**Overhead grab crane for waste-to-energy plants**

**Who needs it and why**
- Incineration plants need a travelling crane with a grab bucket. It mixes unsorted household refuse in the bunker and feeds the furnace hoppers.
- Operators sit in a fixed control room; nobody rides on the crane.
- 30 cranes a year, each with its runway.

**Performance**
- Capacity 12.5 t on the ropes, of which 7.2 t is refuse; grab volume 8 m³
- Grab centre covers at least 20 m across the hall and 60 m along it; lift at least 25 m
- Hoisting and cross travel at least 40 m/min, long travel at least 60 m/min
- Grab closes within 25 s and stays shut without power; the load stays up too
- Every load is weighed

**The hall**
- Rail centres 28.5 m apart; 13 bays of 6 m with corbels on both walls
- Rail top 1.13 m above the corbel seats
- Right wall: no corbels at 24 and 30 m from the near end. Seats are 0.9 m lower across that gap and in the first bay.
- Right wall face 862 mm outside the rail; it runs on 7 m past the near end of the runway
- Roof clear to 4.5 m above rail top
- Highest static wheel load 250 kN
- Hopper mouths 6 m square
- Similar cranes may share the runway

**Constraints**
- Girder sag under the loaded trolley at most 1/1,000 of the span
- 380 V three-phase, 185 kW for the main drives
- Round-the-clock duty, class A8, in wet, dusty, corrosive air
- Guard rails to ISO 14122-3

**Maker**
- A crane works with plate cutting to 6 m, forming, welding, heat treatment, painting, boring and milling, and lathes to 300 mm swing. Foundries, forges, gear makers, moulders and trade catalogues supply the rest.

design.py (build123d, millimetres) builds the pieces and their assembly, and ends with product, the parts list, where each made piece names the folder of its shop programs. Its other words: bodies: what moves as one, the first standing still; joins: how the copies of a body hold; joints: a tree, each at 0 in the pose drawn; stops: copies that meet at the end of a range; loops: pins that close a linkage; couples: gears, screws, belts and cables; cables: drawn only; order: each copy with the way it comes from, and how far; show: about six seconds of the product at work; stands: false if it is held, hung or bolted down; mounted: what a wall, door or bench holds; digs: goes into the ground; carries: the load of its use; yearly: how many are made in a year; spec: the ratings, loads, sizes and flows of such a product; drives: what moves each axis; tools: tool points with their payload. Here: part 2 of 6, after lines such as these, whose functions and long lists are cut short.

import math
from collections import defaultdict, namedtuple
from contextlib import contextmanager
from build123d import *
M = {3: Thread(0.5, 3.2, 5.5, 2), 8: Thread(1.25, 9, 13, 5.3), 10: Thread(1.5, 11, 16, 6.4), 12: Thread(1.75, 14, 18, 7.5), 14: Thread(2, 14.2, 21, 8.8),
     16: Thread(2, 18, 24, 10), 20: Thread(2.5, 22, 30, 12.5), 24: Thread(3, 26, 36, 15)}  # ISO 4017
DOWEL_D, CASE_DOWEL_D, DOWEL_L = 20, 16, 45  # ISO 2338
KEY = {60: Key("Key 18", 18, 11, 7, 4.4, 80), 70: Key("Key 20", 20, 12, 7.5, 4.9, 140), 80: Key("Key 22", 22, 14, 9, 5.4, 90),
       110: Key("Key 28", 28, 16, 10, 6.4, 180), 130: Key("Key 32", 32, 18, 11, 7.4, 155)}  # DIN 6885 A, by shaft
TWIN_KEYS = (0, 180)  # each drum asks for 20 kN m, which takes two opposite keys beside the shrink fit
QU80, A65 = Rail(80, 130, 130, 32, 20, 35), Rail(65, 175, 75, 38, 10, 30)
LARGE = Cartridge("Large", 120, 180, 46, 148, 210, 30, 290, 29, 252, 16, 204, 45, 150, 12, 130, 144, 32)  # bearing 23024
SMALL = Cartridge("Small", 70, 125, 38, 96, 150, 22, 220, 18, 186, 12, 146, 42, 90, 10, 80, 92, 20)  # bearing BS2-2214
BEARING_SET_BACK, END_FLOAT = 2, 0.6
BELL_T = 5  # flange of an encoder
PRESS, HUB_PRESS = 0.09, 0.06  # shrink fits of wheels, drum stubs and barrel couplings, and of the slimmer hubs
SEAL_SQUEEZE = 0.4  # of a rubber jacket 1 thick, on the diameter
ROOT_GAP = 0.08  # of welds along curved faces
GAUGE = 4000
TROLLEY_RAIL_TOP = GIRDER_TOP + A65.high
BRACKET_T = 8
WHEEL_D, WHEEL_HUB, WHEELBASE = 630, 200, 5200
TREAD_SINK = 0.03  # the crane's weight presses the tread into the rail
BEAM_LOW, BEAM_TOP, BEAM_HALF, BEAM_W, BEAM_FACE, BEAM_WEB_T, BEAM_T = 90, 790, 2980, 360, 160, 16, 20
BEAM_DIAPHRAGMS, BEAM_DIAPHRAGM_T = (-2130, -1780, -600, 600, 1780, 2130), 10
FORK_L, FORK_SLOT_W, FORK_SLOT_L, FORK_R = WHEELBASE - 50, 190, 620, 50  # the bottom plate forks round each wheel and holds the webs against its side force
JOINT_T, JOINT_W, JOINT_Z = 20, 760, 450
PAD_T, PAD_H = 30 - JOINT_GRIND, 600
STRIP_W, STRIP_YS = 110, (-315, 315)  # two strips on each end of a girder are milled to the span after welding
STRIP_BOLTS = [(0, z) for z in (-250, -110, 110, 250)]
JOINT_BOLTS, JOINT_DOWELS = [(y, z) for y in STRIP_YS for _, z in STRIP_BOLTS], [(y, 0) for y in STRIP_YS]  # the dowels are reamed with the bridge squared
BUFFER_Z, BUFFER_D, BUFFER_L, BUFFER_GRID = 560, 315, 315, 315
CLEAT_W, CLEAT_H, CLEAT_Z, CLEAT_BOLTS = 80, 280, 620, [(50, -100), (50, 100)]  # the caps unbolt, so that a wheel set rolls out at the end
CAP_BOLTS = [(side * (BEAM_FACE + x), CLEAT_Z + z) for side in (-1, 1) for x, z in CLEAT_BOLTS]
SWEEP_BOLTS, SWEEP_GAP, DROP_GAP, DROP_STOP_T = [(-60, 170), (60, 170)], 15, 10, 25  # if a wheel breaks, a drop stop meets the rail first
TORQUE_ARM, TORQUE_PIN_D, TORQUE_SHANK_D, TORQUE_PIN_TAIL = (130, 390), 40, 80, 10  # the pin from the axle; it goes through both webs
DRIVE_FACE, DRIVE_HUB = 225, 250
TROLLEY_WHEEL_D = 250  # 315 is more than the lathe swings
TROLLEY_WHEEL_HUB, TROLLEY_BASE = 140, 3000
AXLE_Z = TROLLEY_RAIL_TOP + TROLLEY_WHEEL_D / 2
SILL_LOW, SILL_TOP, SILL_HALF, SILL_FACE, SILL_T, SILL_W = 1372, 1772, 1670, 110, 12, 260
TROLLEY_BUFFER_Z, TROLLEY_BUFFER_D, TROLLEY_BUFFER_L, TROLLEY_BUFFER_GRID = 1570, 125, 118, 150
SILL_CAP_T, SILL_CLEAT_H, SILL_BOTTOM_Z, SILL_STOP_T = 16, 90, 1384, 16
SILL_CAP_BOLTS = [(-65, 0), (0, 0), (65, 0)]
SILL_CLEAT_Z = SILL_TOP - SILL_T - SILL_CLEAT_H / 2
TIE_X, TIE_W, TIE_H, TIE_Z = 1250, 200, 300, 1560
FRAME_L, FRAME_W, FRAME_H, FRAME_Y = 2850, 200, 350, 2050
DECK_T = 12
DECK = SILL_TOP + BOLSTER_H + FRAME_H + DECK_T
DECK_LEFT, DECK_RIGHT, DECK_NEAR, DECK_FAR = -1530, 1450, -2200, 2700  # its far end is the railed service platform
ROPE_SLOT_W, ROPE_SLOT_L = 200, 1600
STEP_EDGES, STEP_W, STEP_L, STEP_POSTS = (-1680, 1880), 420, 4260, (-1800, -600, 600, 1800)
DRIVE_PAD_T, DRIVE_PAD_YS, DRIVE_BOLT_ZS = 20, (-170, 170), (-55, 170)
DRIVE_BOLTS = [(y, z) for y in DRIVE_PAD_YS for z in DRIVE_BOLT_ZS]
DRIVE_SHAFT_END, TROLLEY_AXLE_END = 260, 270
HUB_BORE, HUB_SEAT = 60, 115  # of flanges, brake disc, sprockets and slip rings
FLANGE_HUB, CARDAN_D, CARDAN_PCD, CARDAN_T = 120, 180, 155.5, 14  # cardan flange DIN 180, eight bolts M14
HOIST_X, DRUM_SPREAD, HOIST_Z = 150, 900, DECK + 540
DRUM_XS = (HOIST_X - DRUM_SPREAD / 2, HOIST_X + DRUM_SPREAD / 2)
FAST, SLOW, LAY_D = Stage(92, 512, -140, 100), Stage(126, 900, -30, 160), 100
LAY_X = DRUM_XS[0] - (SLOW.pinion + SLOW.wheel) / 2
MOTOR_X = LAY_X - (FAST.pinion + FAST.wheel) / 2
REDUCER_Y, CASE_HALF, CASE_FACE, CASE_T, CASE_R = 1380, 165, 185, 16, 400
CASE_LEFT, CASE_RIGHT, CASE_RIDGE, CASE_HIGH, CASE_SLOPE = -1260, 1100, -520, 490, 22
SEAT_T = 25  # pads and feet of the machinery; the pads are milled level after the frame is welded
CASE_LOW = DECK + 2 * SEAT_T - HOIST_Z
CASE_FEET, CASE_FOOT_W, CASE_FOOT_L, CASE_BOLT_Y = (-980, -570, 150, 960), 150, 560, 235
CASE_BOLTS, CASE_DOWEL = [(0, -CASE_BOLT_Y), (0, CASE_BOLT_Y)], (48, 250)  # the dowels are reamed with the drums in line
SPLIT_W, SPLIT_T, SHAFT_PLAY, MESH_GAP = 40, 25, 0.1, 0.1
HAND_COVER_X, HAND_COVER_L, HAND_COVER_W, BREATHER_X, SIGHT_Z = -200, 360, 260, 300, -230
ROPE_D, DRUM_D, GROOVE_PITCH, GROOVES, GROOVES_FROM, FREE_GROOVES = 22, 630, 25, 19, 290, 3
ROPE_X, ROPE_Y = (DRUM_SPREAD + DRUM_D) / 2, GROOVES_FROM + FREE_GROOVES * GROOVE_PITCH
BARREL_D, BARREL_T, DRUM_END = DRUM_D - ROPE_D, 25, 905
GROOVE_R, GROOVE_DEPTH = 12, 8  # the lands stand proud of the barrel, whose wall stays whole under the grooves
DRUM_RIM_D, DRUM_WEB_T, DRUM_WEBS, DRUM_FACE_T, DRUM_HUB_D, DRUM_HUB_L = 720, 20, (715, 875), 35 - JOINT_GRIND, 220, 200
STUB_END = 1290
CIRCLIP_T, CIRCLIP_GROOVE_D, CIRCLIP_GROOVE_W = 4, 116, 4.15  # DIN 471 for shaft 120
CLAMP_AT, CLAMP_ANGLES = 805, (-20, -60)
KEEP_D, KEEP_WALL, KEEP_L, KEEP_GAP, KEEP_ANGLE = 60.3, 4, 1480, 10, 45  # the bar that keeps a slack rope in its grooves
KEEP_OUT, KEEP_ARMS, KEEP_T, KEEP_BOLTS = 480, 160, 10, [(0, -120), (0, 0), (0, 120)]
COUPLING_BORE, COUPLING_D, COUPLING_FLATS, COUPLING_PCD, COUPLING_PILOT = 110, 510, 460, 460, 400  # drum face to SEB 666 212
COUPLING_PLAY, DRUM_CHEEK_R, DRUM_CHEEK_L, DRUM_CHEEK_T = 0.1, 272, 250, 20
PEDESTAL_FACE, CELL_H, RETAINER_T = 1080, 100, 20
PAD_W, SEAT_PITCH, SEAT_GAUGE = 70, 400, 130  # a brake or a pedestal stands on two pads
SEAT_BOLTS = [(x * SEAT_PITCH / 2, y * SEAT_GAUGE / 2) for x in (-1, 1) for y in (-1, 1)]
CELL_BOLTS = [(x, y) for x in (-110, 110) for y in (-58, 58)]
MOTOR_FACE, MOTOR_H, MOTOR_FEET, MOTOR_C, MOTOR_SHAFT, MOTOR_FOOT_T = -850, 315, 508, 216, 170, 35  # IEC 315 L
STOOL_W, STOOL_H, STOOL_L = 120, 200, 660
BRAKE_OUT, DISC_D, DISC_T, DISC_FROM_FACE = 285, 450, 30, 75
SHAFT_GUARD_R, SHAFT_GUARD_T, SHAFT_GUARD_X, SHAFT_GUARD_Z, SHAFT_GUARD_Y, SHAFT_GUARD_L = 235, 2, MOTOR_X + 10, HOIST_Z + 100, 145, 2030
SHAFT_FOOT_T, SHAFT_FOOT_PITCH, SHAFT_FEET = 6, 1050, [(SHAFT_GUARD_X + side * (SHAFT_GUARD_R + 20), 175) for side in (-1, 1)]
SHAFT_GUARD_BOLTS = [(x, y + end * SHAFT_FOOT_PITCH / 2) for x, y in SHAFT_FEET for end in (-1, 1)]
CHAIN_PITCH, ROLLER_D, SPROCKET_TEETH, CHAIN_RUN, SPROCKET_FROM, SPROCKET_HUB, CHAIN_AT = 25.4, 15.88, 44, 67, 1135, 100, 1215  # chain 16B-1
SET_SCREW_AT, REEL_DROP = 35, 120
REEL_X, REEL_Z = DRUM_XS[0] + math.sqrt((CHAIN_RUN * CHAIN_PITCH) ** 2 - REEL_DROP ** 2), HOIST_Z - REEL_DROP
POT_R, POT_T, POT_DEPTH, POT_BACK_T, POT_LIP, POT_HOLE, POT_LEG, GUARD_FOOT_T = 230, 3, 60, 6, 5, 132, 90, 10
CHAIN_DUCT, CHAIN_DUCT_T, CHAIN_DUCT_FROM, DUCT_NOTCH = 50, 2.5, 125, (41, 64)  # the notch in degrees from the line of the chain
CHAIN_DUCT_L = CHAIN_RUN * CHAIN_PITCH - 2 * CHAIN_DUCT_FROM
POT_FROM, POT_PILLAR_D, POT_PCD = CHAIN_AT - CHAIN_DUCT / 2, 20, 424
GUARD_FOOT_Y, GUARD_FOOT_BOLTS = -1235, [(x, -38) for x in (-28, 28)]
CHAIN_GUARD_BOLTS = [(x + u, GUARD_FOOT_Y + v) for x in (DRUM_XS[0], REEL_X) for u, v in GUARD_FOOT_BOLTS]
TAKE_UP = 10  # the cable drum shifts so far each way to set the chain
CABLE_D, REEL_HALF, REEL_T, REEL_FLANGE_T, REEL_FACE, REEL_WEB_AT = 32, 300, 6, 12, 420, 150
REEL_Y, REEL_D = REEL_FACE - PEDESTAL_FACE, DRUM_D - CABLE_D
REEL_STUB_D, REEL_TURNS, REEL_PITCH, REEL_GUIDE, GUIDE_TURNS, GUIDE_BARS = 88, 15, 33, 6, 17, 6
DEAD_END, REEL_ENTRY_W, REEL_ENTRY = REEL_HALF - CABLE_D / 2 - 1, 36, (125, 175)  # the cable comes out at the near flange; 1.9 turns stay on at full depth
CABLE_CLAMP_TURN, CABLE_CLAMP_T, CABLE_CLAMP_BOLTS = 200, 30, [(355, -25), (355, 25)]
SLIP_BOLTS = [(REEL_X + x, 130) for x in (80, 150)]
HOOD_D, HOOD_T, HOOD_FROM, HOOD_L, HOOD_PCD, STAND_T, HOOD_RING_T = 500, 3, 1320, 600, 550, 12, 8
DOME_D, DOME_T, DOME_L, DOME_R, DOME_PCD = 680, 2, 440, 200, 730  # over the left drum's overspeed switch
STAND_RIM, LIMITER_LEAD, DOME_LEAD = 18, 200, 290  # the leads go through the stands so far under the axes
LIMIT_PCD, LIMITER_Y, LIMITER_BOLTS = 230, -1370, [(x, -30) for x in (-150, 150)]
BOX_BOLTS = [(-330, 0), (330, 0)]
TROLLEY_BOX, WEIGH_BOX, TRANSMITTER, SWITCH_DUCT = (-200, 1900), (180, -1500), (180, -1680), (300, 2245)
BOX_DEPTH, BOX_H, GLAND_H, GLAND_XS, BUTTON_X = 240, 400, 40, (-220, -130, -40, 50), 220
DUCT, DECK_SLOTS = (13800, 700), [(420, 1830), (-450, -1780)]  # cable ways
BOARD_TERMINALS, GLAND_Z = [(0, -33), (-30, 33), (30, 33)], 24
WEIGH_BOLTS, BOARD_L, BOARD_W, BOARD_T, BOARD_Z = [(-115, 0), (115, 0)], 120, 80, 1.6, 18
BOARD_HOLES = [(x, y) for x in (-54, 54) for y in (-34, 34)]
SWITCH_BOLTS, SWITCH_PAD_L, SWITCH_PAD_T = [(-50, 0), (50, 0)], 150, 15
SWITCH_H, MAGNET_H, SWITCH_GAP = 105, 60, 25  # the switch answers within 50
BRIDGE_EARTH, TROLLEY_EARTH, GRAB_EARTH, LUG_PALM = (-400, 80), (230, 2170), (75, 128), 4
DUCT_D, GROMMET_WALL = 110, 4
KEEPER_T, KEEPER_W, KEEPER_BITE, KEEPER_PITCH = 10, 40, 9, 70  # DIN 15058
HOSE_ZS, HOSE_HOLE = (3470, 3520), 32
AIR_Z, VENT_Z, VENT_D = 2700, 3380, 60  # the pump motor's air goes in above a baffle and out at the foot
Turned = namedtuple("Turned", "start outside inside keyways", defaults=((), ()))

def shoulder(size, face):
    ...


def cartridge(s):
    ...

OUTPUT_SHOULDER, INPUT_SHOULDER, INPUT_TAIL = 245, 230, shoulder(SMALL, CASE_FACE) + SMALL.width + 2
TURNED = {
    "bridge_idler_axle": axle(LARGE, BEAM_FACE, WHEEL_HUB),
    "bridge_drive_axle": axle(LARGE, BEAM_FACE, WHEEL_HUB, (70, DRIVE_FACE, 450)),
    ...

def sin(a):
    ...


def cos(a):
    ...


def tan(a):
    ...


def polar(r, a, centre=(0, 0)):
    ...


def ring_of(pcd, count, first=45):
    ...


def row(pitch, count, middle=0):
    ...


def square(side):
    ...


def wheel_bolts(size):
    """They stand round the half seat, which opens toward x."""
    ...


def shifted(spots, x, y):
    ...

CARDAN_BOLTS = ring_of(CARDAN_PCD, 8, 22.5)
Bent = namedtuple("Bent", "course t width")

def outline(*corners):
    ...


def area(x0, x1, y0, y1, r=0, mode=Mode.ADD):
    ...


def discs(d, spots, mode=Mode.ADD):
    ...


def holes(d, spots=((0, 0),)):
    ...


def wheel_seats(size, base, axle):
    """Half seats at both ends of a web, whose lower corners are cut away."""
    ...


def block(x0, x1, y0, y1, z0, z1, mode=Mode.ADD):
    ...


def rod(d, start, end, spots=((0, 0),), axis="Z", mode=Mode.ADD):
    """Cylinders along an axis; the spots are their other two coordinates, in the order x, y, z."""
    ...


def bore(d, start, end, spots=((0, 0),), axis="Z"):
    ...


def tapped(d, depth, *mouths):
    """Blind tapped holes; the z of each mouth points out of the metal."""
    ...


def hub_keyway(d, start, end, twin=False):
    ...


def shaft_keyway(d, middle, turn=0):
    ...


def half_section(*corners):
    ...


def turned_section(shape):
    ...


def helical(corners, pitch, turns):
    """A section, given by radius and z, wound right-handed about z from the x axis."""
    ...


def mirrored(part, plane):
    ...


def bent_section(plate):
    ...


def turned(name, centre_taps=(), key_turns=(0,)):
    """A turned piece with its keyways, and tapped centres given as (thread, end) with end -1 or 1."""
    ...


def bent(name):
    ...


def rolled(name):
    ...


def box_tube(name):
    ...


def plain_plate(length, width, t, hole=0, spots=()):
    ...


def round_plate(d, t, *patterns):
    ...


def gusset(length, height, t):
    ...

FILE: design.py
def make_end_beam_bottom():
    with BuildPart() as piece:
        with BuildSketch():
            Rectangle(BEAM_W, FORK_L)
            with Locations(*[(0, y) for y in row(WHEELBASE, 2)]):
                RectangleRounded(FORK_SLOT_W, FORK_SLOT_L, FORK_R, mode=Mode.SUBTRACT)
        extrude(amount=BEAM_T)
    return piece.part


def make_end_beam_web():
    with BuildPart() as piece:
        with BuildSketch():
            area(-BEAM_HALF, BEAM_HALF, BEAM_LOW + BEAM_T, BEAM_TOP - BEAM_T)
            wheel_seats(LARGE, WHEELBASE, WHEEL_D / 2)
            holes(TORQUE_SHANK_D + 2 * ROOT_GAP, shifted([TORQUE_ARM], WHEELBASE / 2, WHEEL_D / 2))
        extrude(amount=BEAM_WEB_T)
    return piece.part


def make_end_beam_diaphragm():
    half = BEAM_FACE - BEAM_WEB_T
    with BuildPart() as piece:
        with BuildSketch() as blank:
            area(-half, half, BEAM_LOW + BEAM_T, BEAM_TOP - BEAM_T)
            chamfer(blank.vertices(), 20)
        extrude(amount=BEAM_DIAPHRAGM_T)
    return piece.part


def make_end_beam_cap():
    with BuildPart() as piece:
        with BuildSketch():
            area(-BEAM_FACE - CLEAT_W, BEAM_FACE + CLEAT_W, BEAM_LOW + BEAM_T, BEAM_TOP - BEAM_T)
            holes(20, shifted(square(BUFFER_GRID), 0, BUFFER_Z))
            holes(16, SWEEP_BOLTS)
            holes(M[16].hole, CAP_BOLTS)
        extrude(amount=BEAM_T)
    return piece.part


def make_end_beam_cleat():
    with BuildPart() as piece:
        with BuildSketch():
            area(0, CLEAT_W, -CLEAT_H / 2, CLEAT_H / 2)
            holes(16, CLEAT_BOLTS)
        extrude(amount=BEAM_T)
    return piece.part


def make_bridge_drop_stop():
    return plain_plate(2 * QU80.head, BEAM_LOW - DROP_GAP, DROP_STOP_T)


def dowelled_plate(w, t, hole, spots, dowels):
    with BuildPart() as piece:
        with BuildSketch():
            Rectangle(w, PAD_H)
            holes(hole, spots)
            holes(DOWEL_D, dowels)
        extrude(amount=t)
    return piece.part


def make_joint_pad():
    return dowelled_plate(JOINT_W, PAD_T, 24, JOINT_BOLTS, JOINT_DOWELS)


def make_joint_strip():
    return dowelled_plate(STRIP_W, JOINT_T, M[24].hole, STRIP_BOLTS, [(0, 0)])


def make_rail_sweep():
    with BuildPart() as piece:
        with BuildSketch():
            outline((-60, SWEEP_GAP), (60, SWEEP_GAP), (100, 110), (100, 210), (-100, 210), (-100, 110))
            holes(M[16].hole, SWEEP_BOLTS)
        extrude(amount=12)
    return piece.part


def buffer(d, length, grid, bolt):
    with BuildPart() as piece:
        with BuildSketch():
            RectangleRounded(grid + 3 * bolt, grid + 3 * bolt, bolt)
            holes(M[bolt].hole, square(grid))
        extrude(amount=12)
        rod(d, 12, length)
        chamfer(piece.edges().sort_by(Axis.Z)[-1], d / 12)
    return piece.part


def make_bridge_buffer():
    return buffer(BUFFER_D, BUFFER_L, BUFFER_GRID, 20)


def make_trolley_buffer():
    return buffer(TROLLEY_BUFFER_D, TROLLEY_BUFFER_L, TROLLEY_BUFFER_GRID, 12)


# ---- Wheels, bearings and travel drives
def make_bridge_wheel():
    r, hub = WHEEL_D / 2 + TREAD_SINK, WHEEL_HUB / 2
    side = [(r, 57.5), (r + 25, 62), (r + 25, 80), (r - 45, 80), (r - 60, 25), (125, 25), (105, hub), (LARGE.seat / 2 + 1, hub), (LARGE.seat / 2, hub - 1)]
    with BuildPart() as piece:
        revolve(half_section(*side, *[(x, -z) for x, z in side[::-1]]))
        hub_keyway(LARGE.seat, -hub, hub)
    return piece.part


TREAD_W, TROLLEY_RIM_W, TROLLEY_FLANGE_D = 80, 120, 290
TURNED["trolley_wheel"] = Turned(-TROLLEY_WHEEL_HUB / 2, [(140, -TROLLEY_RIM_W / 2), (TROLLEY_FLANGE_D, TROLLEY_RIM_W / 2), (140, TROLLEY_WHEEL_HUB / 2)],
                                 [(SMALL.seat, TROLLEY_WHEEL_HUB / 2)])


def make_trolley_wheel():
    r, w = TROLLEY_WHEEL_D / 2 + TREAD_SINK, TREAD_W / 2
    with BuildPart() as piece:
        revolve(turned_section(TURNED["trolley_wheel"]))
        revolve(half_section((r, -w), (r + 30, -w), (r + 30, w), (r, w)), mode=Mode.SUBTRACT)
        hub_keyway(SMALL.seat, -TROLLEY_WHEEL_HUB, TROLLEY_WHEEL_HUB)
    return piece.part


def make_bridge_idler_axle():
    return turned("bridge_idler_axle", [(12, 1)])


def make_bridge_drive_axle():
    return turned("bridge_drive_axle", [(20, -1)])


def make_trolley_idler_axle():
    return turned("trolley_idler_axle", [(12, -1)])


def make_trolley_drive_axle():
    return turned("trolley_drive_axle")


def bearing_cartridge(size, spots):
    with BuildPart() as piece:
        revolve(turned_section(cartridge(size)))
        bore(M[size.bolt].hole, 0, size.flange_t, spots)
    return piece.part


def make_large_cartridge():
    return bearing_cartridge(LARGE, ring_of(LARGE.pcd, 4))


def make_small_cartridge():
    return bearing_cartridge(SMALL, ring_of(SMALL.pcd, 4))


def make_large_wheel_cartridge():
    return bearing_cartridge(LARGE, wheel_bolts(LARGE))


def make_small_wheel_cartridge():
    return bearing_cartridge(SMALL, wheel_bolts(SMALL))


def make_large_spacer():
    return turned("large_spacer")


def make_small_spacer():
    return turned("small_spacer")


def plain_ring(inside, outside, width):
    with BuildPart() as piece:
        revolve(turned_section(Turned(0, [(outside, width)], [(inside, width)])))
    return piece.part


def make_large_bearing_inner():
    return plain_ring(LARGE.bore, LARGE.race, LARGE.width)


def make_large_bearing_outer():
    return plain_ring(LARGE.race + 0.1, LARGE.od, LARGE.width)


def make_small_bearing_inner():
    return plain_ring(SMALL.bore, SMALL.race, SMALL.width)


def make_small_bearing_outer():
    return plain_ring(SMALL.race + 0.1, SMALL.od, SMALL.width)


def lip_seal(size):
    a, b, w = size.bore / 2 - 0.5, (size.seal + SEAL_SQUEEZE) / 2, size.seal_w
    with BuildPart() as piece:
        revolve(half_section((b, 0), (b, w), (a + 2, w), (a, 3), (a, 2), (a + 3, 2), (a + 4, w - 3), (b - 3, w - 3), (b - 3, 0)))
    return piece.part


def sealing_cap(size):
    with BuildPart() as piece:
        rod(size.seal + SEAL_SQUEEZE, 0, size.seal_w)
        bore(size.seal - 8, 0, size.seal_w - 3)
    return piece.part


def make_large_seal():
    return lip_seal(LARGE)


def make_small_seal():
    return lip_seal(SMALL)


def make_large_cap():
    return sealing_cap(LARGE)


def make_small_cap():
    return sealing_cap(SMALL)


def feather_key(d):
    with BuildPart() as piece:
        with BuildSketch(Plane.YZ.offset(d / 2 - KEY[d].in_shaft)):
            SlotOverall(KEY[d].length, KEY[d].w, rotation=90)
        extrude(amount=KEY[d].h)
    return piece.part


def hexagon_bolt(d, length):
    corner = M[d].flats / 2 / cos(30)
    with BuildPart() as piece:
        with BuildSketch():
            RegularPolygon(corner, 6)
        extrude(amount=M[d].head)
        rod(d, -length, 0)
        chamfer(piece.edges().sort_by(Axis.Z)[0], 0.6)
    return piece.part


def dowel(d):
    with BuildPart() as piece:
        rod(d, 0, DOWEL_L)
        chamfer(piece.edges().filter_by(GeomType.CIRCLE), 2)
    return piece.part


def make_dowel():
    return dowel(DOWEL_D)


def make_reducer_dowel():
    return dowel(CASE_DOWEL_D)


def finned_motor(d, start, end, fins, gaps=()):
    """A motor's ribbed frame about z, without fins at the angles in gaps."""
    with BuildPart() as frame:
        with BuildSketch(Plane.XY.offset(start)):
            Circle(0.44 * d)
            angles = [360 * k / fins for k in range(fins)]
            with Locations(*[Rot(Z=angle) * Pos(0.46 * d, 0) for angle in angles if not any(a <= angle <= b for a, b in gaps)]):
                Rectangle(0.08 * d, 0.02 * d)
        extrude(amount=end - start)
    return frame.part


def brake_motor():
    """Frame 132 with its flange on z = 0, its terminal box toward y, and the brake under the cowl."""
    with BuildPart() as motor:
        rod(300, 0, 25)
        add(finned_motor(270, 25, 290, 24))
        rod(270, 290, 475)
        chamfer(motor.edges().sort_by(Axis.Z)[-1], 20)
        block(-70, 70, 100, 200, 90, 250)
    return motor.part


def make_bridge_gearmotor():
    """z points from the end beam to the middle of the span, y up; the motor lies in front of the axle, clear of the walkway's brackets."""
    out, high = TORQUE_ARM
    with BuildPart() as piece:
        with BuildSketch(Plane.XY.offset(DRIVE_FACE + 10)):
            area(-170, 250, -185, 185, 60)
        extrude(amount=DRIVE_HUB - 20)
        with BuildSketch(Plane.XY.offset(DRIVE_FACE + 80)):
            area(out - 55, out + 55, 100, high + 55, 50)
        extrude(amount=80)
        with BuildSketch(Plane.XY.offset(DRIVE_FACE + 185)):
            area(90, 400, -160, 160, 100)
        extrude(amount=55)
        add(brake_motor().moved(Location((240, 0, DRIVE_FACE + DRIVE_HUB - 10), -90)))
        bore(100.1, DRIVE_FACE, DRIVE_FACE + DRIVE_HUB)
        bore(70 - HUB_PRESS, DRIVE_FACE + 80, DRIVE_FACE + 160, [TORQUE_ARM])
    return piece.part


def make_left_bridge_gearmotor():
    return mirrored(make_bridge_gearmotor(), Plane.YZ)


def make_bridge_gearmotor_output():
    with BuildPart() as piece:
        revolve(turned_section(Turned(DRIVE_FACE, [(100, DRIVE_FACE + DRIVE_HUB)], [(70, DRIVE_FACE + DRIVE_HUB - 18), (M[20].hole, DRIVE_FACE + DRIVE_HUB)])))
        hub_keyway(70, DRIVE_FACE, DRIVE_FACE + DRIVE_HUB - 18)
    return piece.part


def make_torque_pin():
    return turned("torque_pin", [(16, 1)])


def make_large_washer():
    return round_plate(50, 3, (17,))


def make_torque_bush():
    return plain_ring(TORQUE_PIN_D, 70, 80)


def make_trolley_gearmotor():
    """About the driven axle, which lies along y; the feet face x."""
    foot = TROLLEY_BASE / 2 - TIE_X - TIE_W / 2 - DRIVE_PAD_T
    with BuildPart() as piece:
        with BuildSketch(Plane.XZ):
            area(-150, foot - 5, -420, 210, 60)
        extrude(amount=130, both=True)
        block(foot - 22, foot, -200, 200, -85, 200)
        bore(M[16].hole, foot - 22, foot, DRIVE_BOLTS, "X")
        add(brake_motor().moved(Location(Plane((-25, 130, -270), (0, 0, -1), (0, 1, 0)))))
        bore(80.1, -130, 130, axis="Y")
    return piece.part


def make_trolley_gearmotor_output():
    seat = DRIVE_SHAFT_END - HUB_SEAT
    with BuildPart() as piece:
        revolve(turned_section(Turned(-DRIVE_SHAFT_END, [(HUB_BORE, -seat), (80, seat), (HUB_BORE, DRIVE_SHAFT_END)])))
        for side in (-1, 1):
            shaft_keyway(HUB_BORE, side * (seat + HUB_SEAT / 2))
    return piece.part


def make_drive_pad():
    return plain_plate(PAD_W, TIE_H + 20, DRIVE_PAD_T, 16, [(0, z + AXLE_Z - TIE_Z) for z in DRIVE_BOLT_ZS])


def make_companion_flange():
    with BuildPart() as piece:
        revolve(turned_section(TURNED["companion_flange"]))
        hub_keyway(HUB_BORE, 0, FLANGE_HUB)
        bore(14, FLANGE_HUB - 20, FLANGE_HUB, CARDAN_BOLTS)
    return piece.part


def cardan_shaft(length):  # drawn stiff, and so without the spigots that it telescopes into
    half = [(CARDAN_D / 2, 0), (CARDAN_D / 2, CARDAN_T), (48, CARDAN_T), (48, 60), (62, 75), (62, 145), (40, 190)]
    with BuildPart() as piece:
        revolve(half_section((0, 0), *half, (40, 230), (50, 230), (50, 450), (40, 450), *[(r, length - z) for r, z in half[::-1]], (0, length)))
        for axis in "XY":
            rod(36, -64, 64, [(0, 110), (0, length - 110)], axis)
        bore(M[14].hole, 0, CARDAN_T, CARDAN_BOLTS)
        bore(M[14].hole, length - CARDAN_T, length, CARDAN_BOLTS)
    return piece.part


CROSS_SHAFT_FROM = DRIVE_SHAFT_END - HUB_SEAT + FLANGE_HUB
CROSS_SHAFT_L = GAUGE / 2 - (TROLLEY_AXLE_END - HUB_SEAT + FLANGE_HUB) - CROSS_SHAFT_FROM
MOTOR_HUB = MOTOR_SHAFT + 5
FLOATING_SHAFT_L = REDUCER_Y - INPUT_SHOULDER - FLANGE_HUB - MOTOR_FACE - MOTOR_HUB


def make_cross_shaft():
    return cardan_shaft(CROSS_SHAFT_L)


def make_floating_shaft():
    return cardan_shaft(FLOATING_SHAFT_L)


def encoder(size):
    """Its bell goes over a cartridge's nose and under its bolts."""
    nose, foot = size.seal_w + 2, size.flange_t + size.seal_w + 2 - size.high
    with BuildPart() as piece:
        rod(size.flange, foot, foot + BELL_T)
        rod(size.nose + 8, foot, nose + 8)
        rod(80, nose, 85)
        bore(size.nose + 0.1, foot, nose + 1)
        bore(20.1, 0, 60)
        bore(M[size.bolt].hole, foot, foot + BELL_T, ring_of(size.pcd, 8))
    return piece.part


def encoder_gap(size):
    return size.high - size.seal_w - 2 - (BEARING_SET_BACK - size.deep + size.width + 2)


def encoder_shaft(size):
    gap = encoder_gap(size)
    with BuildPart() as piece:
        rod(20, -gap, 59.9)
        rod(12, -gap - 18, -gap)
    return piece.part


def make_large_encoder():
    return encoder(LARGE)


def make_large_encoder_shaft():
    return encoder_shaft(LARGE)


def make_small_encoder():
    return encoder(SMALL)


def make_small_encoder_shaft():
    return encoder_shaft(SMALL)


# ---- Trolley frame
def make_sill_web():
    with BuildPart() as piece:
        with BuildSketch():
            area(-SILL_HALF, SILL_HALF, SILL_LOW, SILL_TOP - SILL_T)
            wheel_seats(SMALL, TROLLEY_BASE, AXLE_Z)
        extrude(amount=SILL_T)
    return piece.part


def make_sill_top():
    return plain_plate(2 * SILL_HALF + 60, SILL_W, SILL_T)


def make_sill_bottom():
    return plain_plate(TROLLEY_BASE - 360, 2 * (SILL_FACE - SILL_T), SILL_T)


def make_sill_cap():
    with BuildPart() as piece:
        with BuildSketch():
            area(-SILL_W / 2 + 5, SILL_W / 2 - 5, SILL_LOW + 10, SILL_TOP - SILL_T)
            area(-45, 45, TROLLEY_RAIL_TOP + 12, SILL_LOW + 10)  # its tongue sweeps the rail
            holes(12, shifted(square(TROLLEY_BUFFER_GRID), 0, TROLLEY_BUFFER_Z))
            holes(M[12].hole, shifted(SILL_CAP_BOLTS, 0, SILL_CLEAT_Z))
        extrude(amount=SILL_CAP_T)
    return piece.part


def make_sill_cleat():
    return plain_plate(2 * (SILL_FACE - SILL_T), SILL_CLEAT_H, SILL_CAP_T, 12, SILL_CAP_BOLTS)


def make_trolley_drop_stop():
    return plain_plate(100, 2 * (SILL_FACE - SILL_T), SILL_STOP_T)


def make_trolley_tie():
    return box_tube("trolley_tie")


def make_bolster():
    return box_tube("bolster")


def make_frame_side():
    return box_tube("frame_side")


def make_frame_end():
    return box_tube("frame_end")


def make_frame_bearer():
    return box_tube("frame_bearer")


def make_deck_outrigger():
    return box_tube("deck_outrigger")


def make_trolley_deck():
    with BuildPart() as piece:
        with BuildSketch():
            area(DECK_LEFT, DECK_RIGHT, DECK_NEAR, DECK_FAR, 20)
            area(FRAME_L / 2 - 100, REEL_X + 300, -1320, 300, 20)
            with Locations(*[(x, 0) for x in row(2 * ROPE_X, 2, HOIST_X)]):  # the ropes and the cable go through slots
                RectangleRounded(ROPE_SLOT_W, ROPE_SLOT_L, 40, mode=Mode.SUBTRACT)
            area(HOIST_X + ROPE_X, REEL_X - 250, REEL_Y - REEL_HALF + 20, REEL_Y + REEL_HALF + 30, 40, Mode.SUBTRACT)
            with Locations(*DECK_SLOTS):
                SlotOverall(420, 140, mode=Mode.SUBTRACT)
            holes(HOSE_HOLE, [SWITCH_DUCT])
            holes(10, shifted(BOX_BOLTS, *TROLLEY_BOX) + shifted(WEIGH_BOLTS, *WEIGH_BOX) + shifted(SWITCH_BOLTS, *TRANSMITTER) + [TROLLEY_EARTH])
            holes(10, SLIP_BOLTS + CHAIN_GUARD_BOLTS + SHAFT_GUARD_BOLTS + [spot for x in DRUM_XS for spot in shifted(LIMITER_BOLTS, x, LIMITER_Y)])
            holes(10, shifted(KEEP_BOLTS, DRUM_XS[0] - KEEP_OUT, 0) + shifted(KEEP_BOLTS, DRUM_XS[1] + KEEP_OUT, 0))
        extrude(amount=DECK_T)
    return piece.part


def make_trolley_step():
    return bent("trolley_step")


def step_bracket(edge):
    tie = TIE_X + TIE_W / 2
    with BuildPart() as piece:
        with BuildSketch():
            outline((tie, SILL_TOP), (tie, SILL_TOP - 170), (abs(edge), SILL_TOP - 80), (abs(edge), SILL_TOP))
        extrude(amount=BRACKET_T)
    return piece.part


def make_short_step_bracket():
    return step_bracket(STEP_EDGES[0])


def make_long_step_bracket():
    return step_bracket(STEP_EDGES[1])


def make_trolley_handrail():
    return box_tube("trolley_handrail")


def make_trolley_knee_rail():
    return box_tube("trolley_knee_rail")


# ---- Hoist reducer
CASE_NOSE = CASE_HIGH - (CASE_RIDGE - CASE_LEFT) * tan(CASE_SLOPE)
ENCODER_BOLTS, ENCODER_FACE, ENCODER_THREAD = shifted(ring_of(SMALL.pcd, 4), MOTOR_X, 0), -CASE_FACE - SMALL.flange_t, 26


def make_reducer_pad():
    with BuildPart() as piece:
        with BuildSketch():
            Rectangle(CASE_FOOT_W, CASE_FOOT_L)
            holes(20, CASE_BOLTS)
            holes(CASE_DOWEL_D, [CASE_DOWEL])
        extrude(amount=SEAT_T)
    return piece.part


def make_reducer_casing():
    """Its shafts lie along z and leave toward z; y is up."""
    with BuildSketch() as side:
        outline((CASE_LEFT, CASE_LOW), (CASE_RIGHT, CASE_LOW), (CASE_RIGHT, CASE_HIGH), (CASE_RIDGE, CASE_HIGH), (CASE_LEFT, CASE_NOSE))
        fillet(side.vertices().group_by(Axis.Y)[-1], CASE_R)
    with BuildPart() as piece:
        extrude(side.sketch, CASE_HALF, both=True)
        block(CASE_LEFT - SPLIT_W, CASE_RIGHT + SPLIT_W, -SPLIT_T, SPLIT_T, -CASE_FACE, CASE_FACE)
        for x in CASE_FEET:
            block(*row(CASE_FOOT_W, 2, x), CASE_LOW - SEAT_T, CASE_LOW, *row(CASE_FOOT_L, 2))
            for d, spots in ((M[20].hole, CASE_BOLTS), (CASE_DOWEL_D, [CASE_DOWEL])):
                bore(d, CASE_LOW - SEAT_T, CASE_LOW, [(x + u, -v) for u, v in spots], "Y")
        for size, x in ((SMALL, MOTOR_X), (SMALL, LAY_X), *[(LARGE, x) for x in DRUM_XS]):
            for d, out in ((size.flange, size.flange_t), (size.nose, size.high)):
                rod(d, -CASE_FACE - out, CASE_FACE + out, [(x, 0)])
        block(*row(HAND_COVER_L, 2, HAND_COVER_X), CASE_HIGH, CASE_HIGH + 10, *row(HAND_COVER_W, 2))
        rod(46, CASE_HIGH, CASE_HIGH + 50, [(BREATHER_X, 0)], "Y")
        rod(40, CASE_RIGHT, CASE_RIGHT + 14, [(SIGHT_Z, 0), (CASE_LOW + 45, 0)], "X")
        with BuildSketch() as hollow:
            add(side.sketch)
            offset(amount=-CASE_T)
        extrude(hollow.sketch, CASE_HALF - CASE_T, both=True, mode=Mode.SUBTRACT)
        bore(SMALL.bore + SHAFT_PLAY, -INPUT_SHOULDER, INPUT_SHOULDER, [(MOTOR_X, 0)])
        bore(LAY_D + SHAFT_PLAY, -CASE_FACE - SHAFT_PLAY, CASE_FACE + SHAFT_PLAY, [(LAY_X, 0)])
        bore(LARGE.bore + SHAFT_PLAY, -CASE_FACE - SHAFT_PLAY, OUTPUT_SHOULDER, [(x, 0) for x in DRUM_XS])
        bore(SMALL.bolt, ENCODER_FACE, ENCODER_FACE + ENCODER_THREAD, ENCODER_BOLTS)
    return piece.part


def make_input_shaft():
    return turned("input_shaft", [(12, -1)])


def make_lay_shaft():
    return turned("lay_shaft")


def make_output_shaft():
    return turned("output_shaft", key_turns=TWIN_KEYS)


def make_second_output_shaft():
    """Its wheel has the other hand."""
    return mirrored(make_output_shaft(), Plane.YZ)


# ---- Hoist motor and brakes
def make_motor_stool():
    with BuildPart() as piece:
        add(box_tube("motor_stool"))
        bore(M[24].hole, 0, STOOL_H / 2, [(0, z) for z in row(MOTOR_FEET, 2, STOOL_L / 2)], "Y")  # room for the tips of the motor's bolts
    return piece.part


def make_motor_pad():
    return plain_plate(80, STOOL_L - 60, SEAT_T, 24, [(0, y) for y in row(MOTOR_FEET, 2)])


def make_hoist_motor():
    """z runs from the shaft's shoulder back to the fan cowl, y is up."""
    feet = [(x, z) for x in row(MOTOR_FEET, 2) for z in (MOTOR_C, MOTOR_C + MOTOR_FEET)]
    with BuildPart() as piece:
        rod(660, 930, 1300)
        chamfer(piece.edges().sort_by(Axis.Z)[-1], 60)
        with Locations(*[(0, y, 1300) for y in row(50, 7)]):
            Box(300, 22, 16, mode=Mode.SUBTRACT)
        add(finned_motor(640, 80, 930, 36, [(195, 345)]))
        revolve(half_section((0, 5), (110, 5), (120, 30), (290, 50), (290, 80), (0, 80)))
        block(-170, 170, 270, 480, 140, 500)
        block(-60, 60, 300, 390, 950, 1070)  # terminal box of the fan
        for side in (-1, 1):
            block(side * 140, side * 314, -MOTOR_H, -MOTOR_H + MOTOR_FOOT_T, MOTOR_C - 70, MOTOR_C + MOTOR_FEET + 70)
            block(side * 140, side * 190, -MOTOR_H, -190, MOTOR_C - 70, MOTOR_C + MOTOR_FEET + 70)
        bore(28, -MOTOR_H, -MOTOR_H + MOTOR_FOOT_T, feet, "Y")
        bore(95.1, 0, 980)
        bore(362, 150, 850)
    return piece.part


def make_hoist_rotor():
    with BuildPart() as piece:
        revolve(turned_section(Turned(-MOTOR_SHAFT, [(80, 0), (95, 150.1), (360, 849.9), (95, 970)])))
        shaft_keyway(80, -MOTOR_SHAFT / 2)
    return piece.part


def brake_hub(d, length):
    with BuildPart() as piece:
        disc = length - DISC_FROM_FACE
        revolve(turned_section(Turned(0, [(130, disc - DISC_T / 2), (DISC_D, disc + DISC_T / 2), (120, length - 20), (CARDAN_D, length)], [(d - HUB_PRESS, length)])))
        hub_keyway(d, 0, length)
        bore(14, length - 20, length, CARDAN_BOLTS)
    return piece.part


def make_motor_brake_disc():
    return brake_hub(80, MOTOR_HUB)


def make_reducer_brake_disc():
    return brake_hub(HUB_BORE, FLANGE_HUB)


def make_thruster_brake():
    """It stands on z = 0; its disc lies about x = 0, toward -y."""
    axis = HOIST_Z - DECK - SEAT_T
    with BuildPart() as piece:
        block(-230, 230, -95, 95, 0, SEAT_T)
        bore(M[20].hole, 0, SEAT_T, SEAT_BOLTS)
        for side in (-1, 1):
            block(side * 40, side * 75, -50, 60, SEAT_T, axis + 290)
            block(side * 40, side * 60, -150, -50, axis - 60, axis + 60)
            block(side * (DISC_T / 2 + 0.1), side * 40, -165, -65, axis - 80, axis + 80)
        block(-75, 75, -50, 190, axis + 250, axis + 300)
        block(-60, 60, 60, 190, 90, 130)
        rod(170, 130, 560, [(0, 150)])
        rod(40, 560, axis + 250, [(0, 150)])
        rod(70, axis + 300, axis + 460, [(0, 20)])
    return piece.part


def make_machine_pad():
    return plain_plate(PAD_W, SEAT_PITCH + 80, SEAT_T, 20, [(0, y) for y in row(SEAT_PITCH, 2)])

BRAKE_YS = (MOTOR_FACE + MOTOR_HUB - DISC_FROM_FACE, REDUCER_Y - INPUT_SHOULDER - FLANGE_HUB + DISC_FROM_FACE)
GUARD_ENDS = row(SHAFT_GUARD_L, 2, SHAFT_GUARD_Y)
# Side, from, to and top of each notch; they clear the brakes and the reducer, so that the guard lifts off
GUARD_NOTCHES = [(-1, GUARD_ENDS[0], BRAKE_YS[0] + 70, HOIST_Z + 90), (-1, GUARD_ENDS[0], BRAKE_YS[0] + 250, DECK + 70),
                 (-1, BRAKE_YS[1] - 70, GUARD_ENDS[1], HOIST_Z + 90), (-1, BRAKE_YS[1] - 250, GUARD_ENDS[1], DECK + 70),
                 (1, BRAKE_YS[1] + 35, GUARD_ENDS[1], HOIST_Z + 90), (1, BRAKE_YS[1] - 25, GUARD_ENDS[1], DECK + 70)]


def make_shaft_guard():
    with BuildPart() as piece:
        add(bent("shaft_guard"))
        for side, start, end, top in GUARD_NOTCHES:
            block(SHAFT_GUARD_X, SHAFT_GUARD_X + side * 2 * SHAFT_GUARD_R, DECK, top, SHAFT_GUARD_Y - start, SHAFT_GUARD_Y - end, Mode.SUBTRACT)
    return piece.part


def make_shaft_guard_foot():
    return plain_plate(50, SHAFT_FOOT_PITCH + 120, SHAFT_FOOT_T, M[10].hole, [(0, y) for y in row(SHAFT_FOOT_PITCH, 2)])


# ---- Rope drums
CLAMP_MOUTHS = [Rot(Z=a) * Location(Plane((BARREL_D / 2, 0, end * CLAMP_AT), (0, 0, end), (1, 0, 0))) for end in (-1, 1) for a in CLAMP_ANGLES]
COUPLING_BOLTS = ring_of(COUPLING_PCD, 6, 0)
DRUM_INSIDE = BARREL_D - 2 * (BARREL_T + ROOT_GAP)


def make_rope_drum():  # more than the lathe swings, so the gear maker turns it
    """Its grooves, right-handed toward z and left-handed toward -z, are drawn as rings."""
    inside, middle = BARREL_D / 2 - BARREL_T, GROOVES_FROM + GROOVES * GROOVE_PITCH / 2
    with BuildPart() as piece:
        with BuildSketch(Plane.XZ):
            area(inside, BARREL_D / 2, -DRUM_END, DRUM_END)
            for end in (-1, 1):
                area(inside, BARREL_D / 2 + GROOVE_DEPTH, *row((GROOVES + 1) * GROOVE_PITCH, 2, end * middle))
            holes(2 * GROOVE_R, [(BARREL_D / 2 + GROOVE_R, end * z) for end in (-1, 1) for z in row(GROOVE_PITCH, GROOVES + 1, middle)])
        revolve()
        with Locations(*CLAMP_MOUTHS):
            Cylinder(10, 3 * BARREL_T, mode=Mode.SUBTRACT)
    return piece.part


def make_drum_rim():
    return round_plate(DRUM_RIM_D, DRUM_WEB_T, (BARREL_D + 2 * ROOT_GAP,))


def make_drum_web():
    return round_plate(DRUM_INSIDE, DRUM_WEB_T, (DRUM_HUB_D + 2 * ROOT_GAP,), (80, ring_of(390, 4)))


def make_drum_hub():
    return turned("drum_hub")


def make_drum_face():
    return round_plate(DRUM_INSIDE, DRUM_FACE_T, (COUPLING_PILOT + COUPLING_PLAY,), (20, COUPLING_BOLTS))


def make_drum_cheek():
    """It is set hard against a flat of the barrel coupling, and welded to the drum's face."""
    with BuildPart() as piece:
        with BuildSketch():
            Circle(DRUM_CHEEK_R)
            area(*row(DRUM_CHEEK_L, 2), COUPLING_FLATS / 2, BARREL_D / 2, mode=Mode.INTERSECT)
        extrude(amount=DRUM_CHEEK_T)
    return piece.part


CIRCLIP_AT = shoulder(LARGE, PEDESTAL_FACE) + LARGE.width


def make_drum_stub():
    with BuildPart() as piece:
        add(turned("drum_stub", [(12, 1)]))
        with BuildSketch(Plane.XZ):
            area(CIRCLIP_GROOVE_D / 2, LARGE.bore, CIRCLIP_AT, CIRCLIP_AT + CIRCLIP_GROOVE_W)
        revolve(mode=Mode.SUBTRACT)
    return piece.part


def make_circlip():
    with BuildPart() as piece:
        with BuildSketch():
            Circle(CIRCLIP_GROOVE_D / 2 + 11)
            holes(CIRCLIP_GROOVE_D)
            area(0, LARGE.bore, -4, 4, mode=Mode.SUBTRACT)
            holes(3.5, [(CIRCLIP_GROOVE_D / 2 + 5, y) for y in row(18, 2)])
        extrude(amount=CIRCLIP_T)
    return piece.part


def make_bearing_retainer():
    with BuildPart() as piece:
        revolve(turned_section(TURNED["bearing_retainer"]))
        bore(LARGE.bolt, -RETAINER_T, 0, ring_of(LARGE.pcd, 4))
    return piece.part


def coil(d, pitch, turns, start, guide):
    """Close turns of rope or cable, drawn as one plain layer over their grooves or guide bars"""
    with BuildPart() as piece:
        with BuildSketch(Plane.XZ):
            area((DRUM_D - d) / 2 + guide + 2 * ROOT_GAP, (DRUM_D + d) / 2 - ROOT_GAP, start - d / 2, start + pitch * turns + d / 2)
        revolve()
    return piece.part


def make_wound_rope():
    return coil(ROPE_D, GROOVE_PITCH, GROOVES - FREE_GROOVES, ROPE_Y, GROOVE_DEPTH - ROOT_GAP)


def make_left_wound_rope():
    return mirrored(make_wound_rope(), Plane.XY)


CLAMP_UNDER, CLAMP_T = ROPE_D, 16


def make_rope_clamp():
    with BuildPart() as piece:
        block(-52, 40, -30, 30, CLAMP_UNDER, CLAMP_UNDER + CLAMP_T)
        block(20, 40, -30, 30, 0, CLAMP_UNDER)
        bore(M[20].hole, 0, CLAMP_UNDER + CLAMP_T)
    return piece.part


KEEP_AT = polar((DRUM_D + ROPE_D + KEEP_D) / 2 + KEEP_GAP, KEEP_ANGLE)


def make_rope_keeper():
    with BuildPart() as piece:
        rod(KEEP_D, 0, KEEP_L)
        bore(KEEP_D - 2 * KEEP_WALL, 0, KEEP_L)
    return piece.part


def make_rope_keeper_cap():
    return round_plate(KEEP_D - KEEP_WALL, KEEP_WALL)


def make_rope_keeper_arm():
    sole = DECK + KEEP_T - HOIST_Z
    with BuildPart() as piece:
        with BuildSketch():
            outline((KEEP_OUT - 35, sole), (KEEP_OUT + 35, sole), (KEEP_OUT + 35, 0), polar(40, 45, KEEP_AT), polar(40, 225, KEEP_AT), (KEEP_OUT - 35, -45))
            discs(82, [KEEP_AT])
            holes(KEEP_D + 2 * ROOT_GAP, [KEEP_AT])
        extrude(amount=KEEP_T)
    return piece.part


def make_rope_keeper_foot():
    return plain_plate(84, 280, KEEP_T, M[10].hole, KEEP_BOLTS)


COUPLING_L = REDUCER_Y - OUTPUT_SHOULDER - DRUM_END


def make_barrel_coupling():
    """The two flats of its flange drive the drum."""
    with BuildPart() as piece:
        with BuildSketch(Plane.XY.offset(COUPLING_L)):
            Circle(COUPLING_D / 2)
            Rectangle(2 * COUPLING_D, COUPLING_FLATS, mode=Mode.INTERSECT)
        extrude(amount=-25)
        bore(220, 0, COUPLING_L)
        revolve(turned_section(Turned(0, [(220, 130), (380, COUPLING_L - 10), (COUPLING_PILOT, COUPLING_L + 20)], [(COUPLING_BORE - PRESS, COUPLING_L + 20)])))
        hub_keyway(COUPLING_BORE, 0, COUPLING_L + 20, twin=True)
        bore(M[20].hole, COUPLING_L - 25, COUPLING_L, COUPLING_BOLTS)
    return piece.part


def make_load_cell():
    with BuildPart() as piece:
        block(-230, 230, -90, 90, 0, SEAT_T)
        block(-145, 145, -85, 85, SEAT_T, CELL_H)
        bore(36, -85, 85, [(x, 52) for x in row(100, 2)], "Y")
        bore(M[20].hole, 0, SEAT_T, SEAT_BOLTS)
        bore(20, CELL_H - 30, CELL_H, CELL_BOLTS)
    return piece.part


def make_pedestal_foot():
    return plain_plate(350, 180, SEAT_T, M[20].hole, CELL_BOLTS)


def pedestal(size, high, half, t, hole):
    with BuildPart() as piece:
        with BuildSketch():
            Circle(half)
            area(-half, half, -high, 0)
            holes(size.spigot)
            holes(hole, ring_of(size.pcd, 4))
        extrude(amount=t)
    return piece.part


def make_drum_pedestal():
    return pedestal(LARGE, HOIST_Z - DECK - 2 * SEAT_T - CELL_H, 160, LARGE.deep, M[LARGE.bolt].hole)


def make_pedestal_gusset():
    return gusset(70, 200, 12)


# ---- Cable drum
def make_reel_pedestal():
    return pedestal(SMALL, REEL_Z - DECK - 2 * SEAT_T, 130, SEAT_T, SMALL.bolt)


def make_reel_foot():
    with BuildPart() as piece:
        with BuildSketch():
            Rectangle(490, 190)
            with Locations(*SEAT_BOLTS):
                SlotCenterToCenter(2 * TAKE_UP, M[20].hole, mode=Mode.SUBTRACT)
        extrude(amount=SEAT_T)
    return piece.part


def make_reel_barrel():
    with BuildPart() as piece:
        add(rolled("reel_barrel"))
        with BuildSketch(Plane.XZ.rotated((0, 0, REEL_ENTRY[0]))):
            area(REEL_D / 4, REEL_D, 2 * REEL_HALF - REEL_ENTRY_W, 2 * REEL_HALF)
        revolve(revolution_arc=REEL_ENTRY[1] - REEL_ENTRY[0], mode=Mode.SUBTRACT)
    return piece.part


GUIDE_R, GUIDE_WRAP = (REEL_D + REEL_GUIDE) / 2 + ROOT_GAP, 360 * GUIDE_TURNS / GUIDE_BARS
GUIDE_FROM, CABLE_FROM = DEAD_END - (GUIDE_TURNS + 0.5) * REEL_PITCH, DEAD_END - REEL_TURNS * REEL_PITCH


def make_reel_guide():
    """Square bars, welded on as a left-hand helix, lay each turn of the cable beside the last."""
    return mirrored(helical(shifted(ring_of(REEL_GUIDE / cos(45), 4), GUIDE_R, 0), REEL_PITCH, GUIDE_WRAP / 360), Plane.YZ)


def make_reel_flange():
    clamp = [polar(y, CABLE_CLAMP_TURN + 90, polar(x, CABLE_CLAMP_TURN)) for x, y in CABLE_CLAMP_BOLTS]
    return round_plate(760, REEL_FLANGE_T, (REEL_STUB_D + 2 * ROOT_GAP,), (120, ring_of(340, 4)), (10, clamp))


def make_cable_clamp():
    with BuildPart() as piece:
        with BuildSketch():
            area((DRUM_D + CABLE_D) / 2, 375, -45, 45, 8)
            holes(M[10].hole, CABLE_CLAMP_BOLTS)
        extrude(amount=CABLE_CLAMP_T)
    return piece.part


def make_reel_web():
    return round_plate(REEL_D - 2 * REEL_T - 2 * ROOT_GAP, 8, (REEL_STUB_D + 2 * ROOT_GAP,), (120, ring_of(340, 4)))


def make_reel_stub():
    with BuildPart() as piece:
        shape = TURNED["reel_stub"]
        revolve(turned_section(shape._replace(inside=())))
        bore(shape.inside[0][0], shape.start, shape.inside[0][1])
        shaft_keyway(*shape.keyways[0])
    return piece.part


def make_wound_cable():
    return coil(CABLE_D, REEL_PITCH, REEL_TURNS, CABLE_FROM, REEL_GUIDE)


SPROCKET_R = CHAIN_PITCH / 2 / sin(180 / SPROCKET_TEETH)


def make_sprocket():
    middle = CHAIN_AT - SPROCKET_FROM
    with BuildPart() as piece:
        with BuildSketch(Plane.XY.offset(middle - 8)):
            Circle(SPROCKET_R + 7)
            with PolarLocations(SPROCKET_R, SPROCKET_TEETH):
                Circle(ROLLER_D / 2 + 0.2, mode=Mode.SUBTRACT)
                Polygon((-3, -7.4), (9, -12), (9, 12), (-3, 7.4), align=None, mode=Mode.SUBTRACT)
        extrude(amount=16)
        rod(110, 0, SPROCKET_HUB)
        bore(HUB_BORE + 0.03, 0, SPROCKET_HUB)
        hub_keyway(HUB_BORE, 0, SPROCKET_HUB)
        bore(10, 0, 55, [(0, SET_SCREW_AT)], "Y")
    return piece.part


def make_slip_sprocket():
    """Its plate slips between two friction discs before the cable is pulled with 1.5 kN."""
    with BuildPart() as piece:
        add(make_sprocket())
        with BuildSketch(Plane.XZ):
            area(50, 85, CHAIN_AT - SPROCKET_FROM - 20, SPROCKET_HUB)
        revolve()
    return piece.part


def make_roller_chain():  # its links are drawn as one band
    run = CHAIN_RUN * CHAIN_PITCH
    with BuildPart() as piece:
        for out, half, mode in ((10.5, 12.5, Mode.ADD), (7.1, 8.5, Mode.SUBTRACT), (-10.5, 12.5, Mode.SUBTRACT)):
            with BuildSketch(Plane.XY.offset(-half)):
                with Locations((run / 2, 0)):
                    SlotCenterToCenter(run, 2 * (SPROCKET_R + out))
            extrude(amount=2 * half, mode=mode)
    return piece.part


POT_PILLARS = ring_of(POT_PCD, 3, 180)
POT_NOTCHES = [sorted(180 + side * a for a in DUCT_NOTCH) for side in (-1, 1)]


def pot_back(axis):
    """Its leg stands on the deck."""
    with BuildPart() as piece:
        with BuildSketch():
            Circle(POT_R + POT_LIP)
            area(-POT_LEG / 2, POT_LEG / 2, DECK + GUARD_FOOT_T - axis, 0)
            holes(POT_HOLE)
        extrude(amount=POT_BACK_T)
    return piece.part


def make_chain_guard_back():
    return pot_back(HOIST_Z)


def make_reel_guard_back():
    return pot_back(REEL_Z)


def make_chain_guard_front():
    return round_plate(2 * (POT_R + POT_LIP), POT_T, (M[10].hole, POT_PILLARS), (HUB_BORE + 10,))


def make_reel_guard_front():
    return round_plate(2 * (POT_R + POT_LIP), POT_T, (M[10].hole, POT_PILLARS))


def make_chain_guard_rim():
    """The ducts leave it toward -x."""
    with BuildPart() as piece:
        add(rolled("chain_guard_rim"))
        for start, end in POT_NOTCHES:
            with BuildSketch(Plane.XZ.rotated((0, 0, start))):
                area(POT_R / 2, 2 * POT_R, 0, CHAIN_DUCT)
            revolve(revolution_arc=end - start, mode=Mode.SUBTRACT)
    return piece.part


def make_chain_duct():
    """Its ends are mitred, so that the side toward -x clears the sprockets."""
    with BuildPart() as piece:
        add(box_tube("chain_duct"))
        with BuildSketch(Plane.XZ):
            outline((-CHAIN_DUCT, 1.5 * CHAIN_DUCT), (CHAIN_DUCT, -CHAIN_DUCT / 2), (CHAIN_DUCT, CHAIN_DUCT_L + 1.5 * CHAIN_DUCT), (-CHAIN_DUCT, CHAIN_DUCT_L - CHAIN_DUCT / 2))
        extrude(amount=CHAIN_DUCT, both=True, mode=Mode.INTERSECT)
    return piece.part


def make_chain_guard_pillar():
    with BuildPart() as piece:
        rod(POT_PILLAR_D, 0, POT_DEPTH)
        tapped(10, 20, Pos(Z=POT_DEPTH))
    return piece.part


def make_chain_guard_foot():
    return plain_plate(100, 118, GUARD_FOOT_T, M[10].hole, GUARD_FOOT_BOLTS)


SLIP_FROM = 2 * REEL_Y + SPROCKET_FROM


def make_slip_ring_housing():
    """z runs along the shaft, away from the cable drum; y points down."""
    down, foot = REEL_Z - DECK, SLIP_BOLTS[0][1] - SLIP_FROM
    with BuildPart() as piece:
        rod(200, 50, 420)
        chamfer(piece.edges().sort_by(Axis.Z)[-1], 15)
        block(-50, 50, 0, down, foot - 30, foot + 30)
        block(-50, 175, down - 8, down, foot - 40, foot + 40)
        with BuildSketch(Plane.XZ.offset(-down)), Locations(*[(x - REEL_X, foot) for x, _ in SLIP_BOLTS]):
            SlotCenterToCenter(2 * TAKE_UP, M[10].hole)
        extrude(amount=8, mode=Mode.SUBTRACT)
        bore(90.1, 50, 130)
        bore(150, 130, 400)
    return piece.part


def make_slip_ring_rotor():
    with BuildPart() as piece:
        rod(90, 0, 380)
        for z in row(30, 8, 242.1):
            rod(130, z - 7, z + 7)
        bore(HUB_BORE + 0.03, 0, HUB_SEAT)
        hub_keyway(HUB_BORE, 0, HUB_SEAT)
        bore(10, -45, 0, [(0, SET_SCREW_AT)], "Y")
    return piece.part


# ---- Height limiter under its hood, and overspeed switch under its dome
def switch_stand(pcd, lead):
    with BuildPart() as piece:
        with BuildSketch():
            Circle(pcd / 2 + STAND_RIM)
            area(-150, 150, DECK + 8 - HOIST_Z, 0)
            holes(60)
            holes(HOSE_HOLE, [(0, -lead)])
            holes(10, ring_of(LIMIT_PCD, 4) + ring_of(pcd, 4))
        extrude(amount=STAND_T)
    return piece.part


def make_limiter_stand():
    return switch_stand(HOOD_PCD, LIMITER_LEAD)


def make_dome_stand():
    return switch_stand(DOME_PCD, DOME_LEAD)


def make_limiter_foot():
    return plain_plate(360, 140, 8, M[10].hole, LIMITER_BOLTS)


def rotary_switch(length):
    with BuildPart() as piece:
        rod(260, 0, 8)
        bore(M[10].hole, 0, 8, ring_of(LIMIT_PCD, 4))
        rod(180, 8, length)
        rod(80, length, length + 90)
        bore(20.1, 0, 80)
    return piece.part


def make_height_limiter():
    return rotary_switch(380)


def make_overspeed_switch():
    return rotary_switch(260)


def switch_shaft():
    with BuildPart() as piece:
        rod(20, 0, HOOD_FROM + STAND_T - STUB_END + 79.9)
        rod(12, -18, 0)
    return piece.part


def make_height_limiter_shaft():
    return switch_shaft()


def make_overspeed_switch_shaft():
    return switch_shaft()


def make_dome_ring():
    return round_plate(DOME_PCD + 2 * STAND_RIM, HOOD_RING_T, (DOME_D - 20,), (M[10].hole, ring_of(DOME_PCD, 4)))


DOME = ((0, 0), 0, [DOME_D / 2 - DOME_R, (DOME_R, 90), DOME_L - DOME_R])


def make_dome():
    """It opens toward z, as it lies on the spinning mandrel."""
    with BuildPart() as piece:
        with BuildSketch(Plane.XZ):
            add(bent_section(Bent(DOME, DOME_T, 0)))
        revolve()
    return piece.part


def make_hood_ring():
    return round_plate(HOOD_PCD + 2 * STAND_RIM, HOOD_RING_T, (HOOD_D - 20,), (M[10].hole, ring_of(HOOD_PCD, 4)))


def make_hood_shell():
    return rolled("hood_shell")


def make_hood_lid():
    return round_plate(HOOD_D + 10, HOOD_T)


# ---- Electrics
def make_terminal_box():
    with BuildPart() as piece:
        with BuildSketch():
            RectangleRounded(600, BOX_DEPTH, 12)
        extrude(amount=BOX_H)
        rod(60, BOX_H, BOX_H + GLAND_H, [(x, 0) for x in GLAND_XS])
        block(-355, 355, -40, 40, 0, 8)
        bore(M[10].hole, 0, 8, BOX_BOLTS)
        block(-285, 285, -110, 120, 15, 385, Mode.SUBTRACT)
        for z in (120, 260):
            block(-250, 250, -110, -50, z, z + 50)
        bore(22, 385, BOX_H, [(BUTTON_X, 0)])
    return piece.part


def make_terminal_box_door():
    with BuildPart() as piece:
        block(-288, 288, 120, 135, 10, 395)
        rod(30, 135, 145, [(240, 200)], "Y")
    return piece.part


def make_stop_button():
    with BuildPart() as piece:
        revolve(half_section((0, -45), (11, -45), (11, 0), (15, 0), (15, 22), (30, 22), (28, 36), (0, 40)))
    return piece.part


def make_switch_pad():
    return plain_plate(SWITCH_PAD_L, 80, SWITCH_PAD_T, 10, SWITCH_BOLTS)


def flanged_case(high):
    with BuildPart() as piece:
        block(-65, 65, -35, 35, 0, 8)
        bore(M[10].hole, 0, 8, SWITCH_BOLTS)
        block(-35, 35, -35, 35, 8, high)
    return piece.part


def make_limit_switch():
    return flanged_case(SWITCH_H)


def make_switch_magnet():
    return flanged_case(MAGNET_H)


def make_weighing_transmitter():
    return flanged_case(80)


def make_earth_lug():
    with BuildPart() as piece:
        with BuildSketch():
            area(-11, 22, -11, 11, 8)
            holes(M[10].hole)
        extrude(amount=LUG_PALM)
        rod(12, 16, 42, [(0, 7)], "X")
    return piece.part


def grommet(d):
    """For a hole of that diameter in a wall about z = 0."""
    with BuildPart() as piece:
        rod(d + 2 * SEAL_SQUEEZE, -9, 9)
        rod(d + 10, 6.1, 9)
        bore(d - 2 * GROMMET_WALL, -9, 9)
    return piece.part


def make_hose_grommet():
    return grommet(HOSE_HOLE)


def make_cable_grommet():
    return grommet(VENT_D)


def make_duct_grommet():
    return grommet(DUCT_D)


def make_distance_sensor():
    with BuildPart() as piece:
        block(-70, 70, -35, 35, 0, 8)
        bore(M[10].hole, 0, 8, SWITCH_BOLTS)
        block(-35, 35, -60, 60, 8, 130)
        rod(64, 60, 110, [(0, 85)], "Y")
    return piece.part


def make_weighing_box():
    with BuildPart() as piece:
        with BuildSketch():
            RectangleRounded(200, 150, 8)
        extrude(amount=70)
        block(-130, 130, -20, 20, 0, 8)
        bore(M[10].hole, 0, 8, WEIGH_BOLTS)
        block(-95, 95, -70, 70, 5, 70, Mode.SUBTRACT)
        rod(7, 5, BOARD_Z, BOARD_HOLES)
        bore(3, BOARD_Z - 9, BOARD_Z, BOARD_HOLES)
        rod(14, 5, 70, LID_SCREWS)
        bore(3, 60, 70, LID_SCREWS)
        for x, y in BOARD_TERMINALS:
            rod(18, math.copysign(75, y), math.copysign(92, y), [(x, GLAND_Z)], "Y")
            bore(8, math.copysign(70, y), math.copysign(92, y), [(x, GLAND_Z)], "Y")
    return piece.part


LID_SCREWS = [(x, y) for x in (-91, 91) for y in (-66, 66)]


def make_weighing_box_lid():
    with BuildPart() as piece:
        with BuildSketch():
            RectangleRounded(200, 150, 8)
            holes(3.4, LID_SCREWS)
        extrude(amount=3)
    return piece.part


def make_summing_board():
    with BuildPart() as piece:
        with BuildSketch():
            Rectangle(BOARD_L, BOARD_W)
            holes(M[3].hole, BOARD_HOLES)
        extrude(amount=BOARD_T)
    return piece.part


def make_pan_screw():
    with BuildPart() as piece:
        revolve(half_section((0, -8), (1.5, -8), (1.5, 0), (2.8, 0), (2.8, 1.1), (1.6, 2.4), (0, 2.4)))
    return piece.part


# ---- Grab head
def keeper_bolts(pin_d, centre, toward):
    """The two bolts of a keeper plate that lies on that side of its pin."""
    middle = polar(pin_d / 2 - KEEPER_BITE + KEEPER_W / 2 + 5, toward, centre)
    return [polar(side * KEEPER_PITCH / 2, toward + 90, middle) for side in (-1, 1)]


def make_tank_half():
    return bent("tank_half")
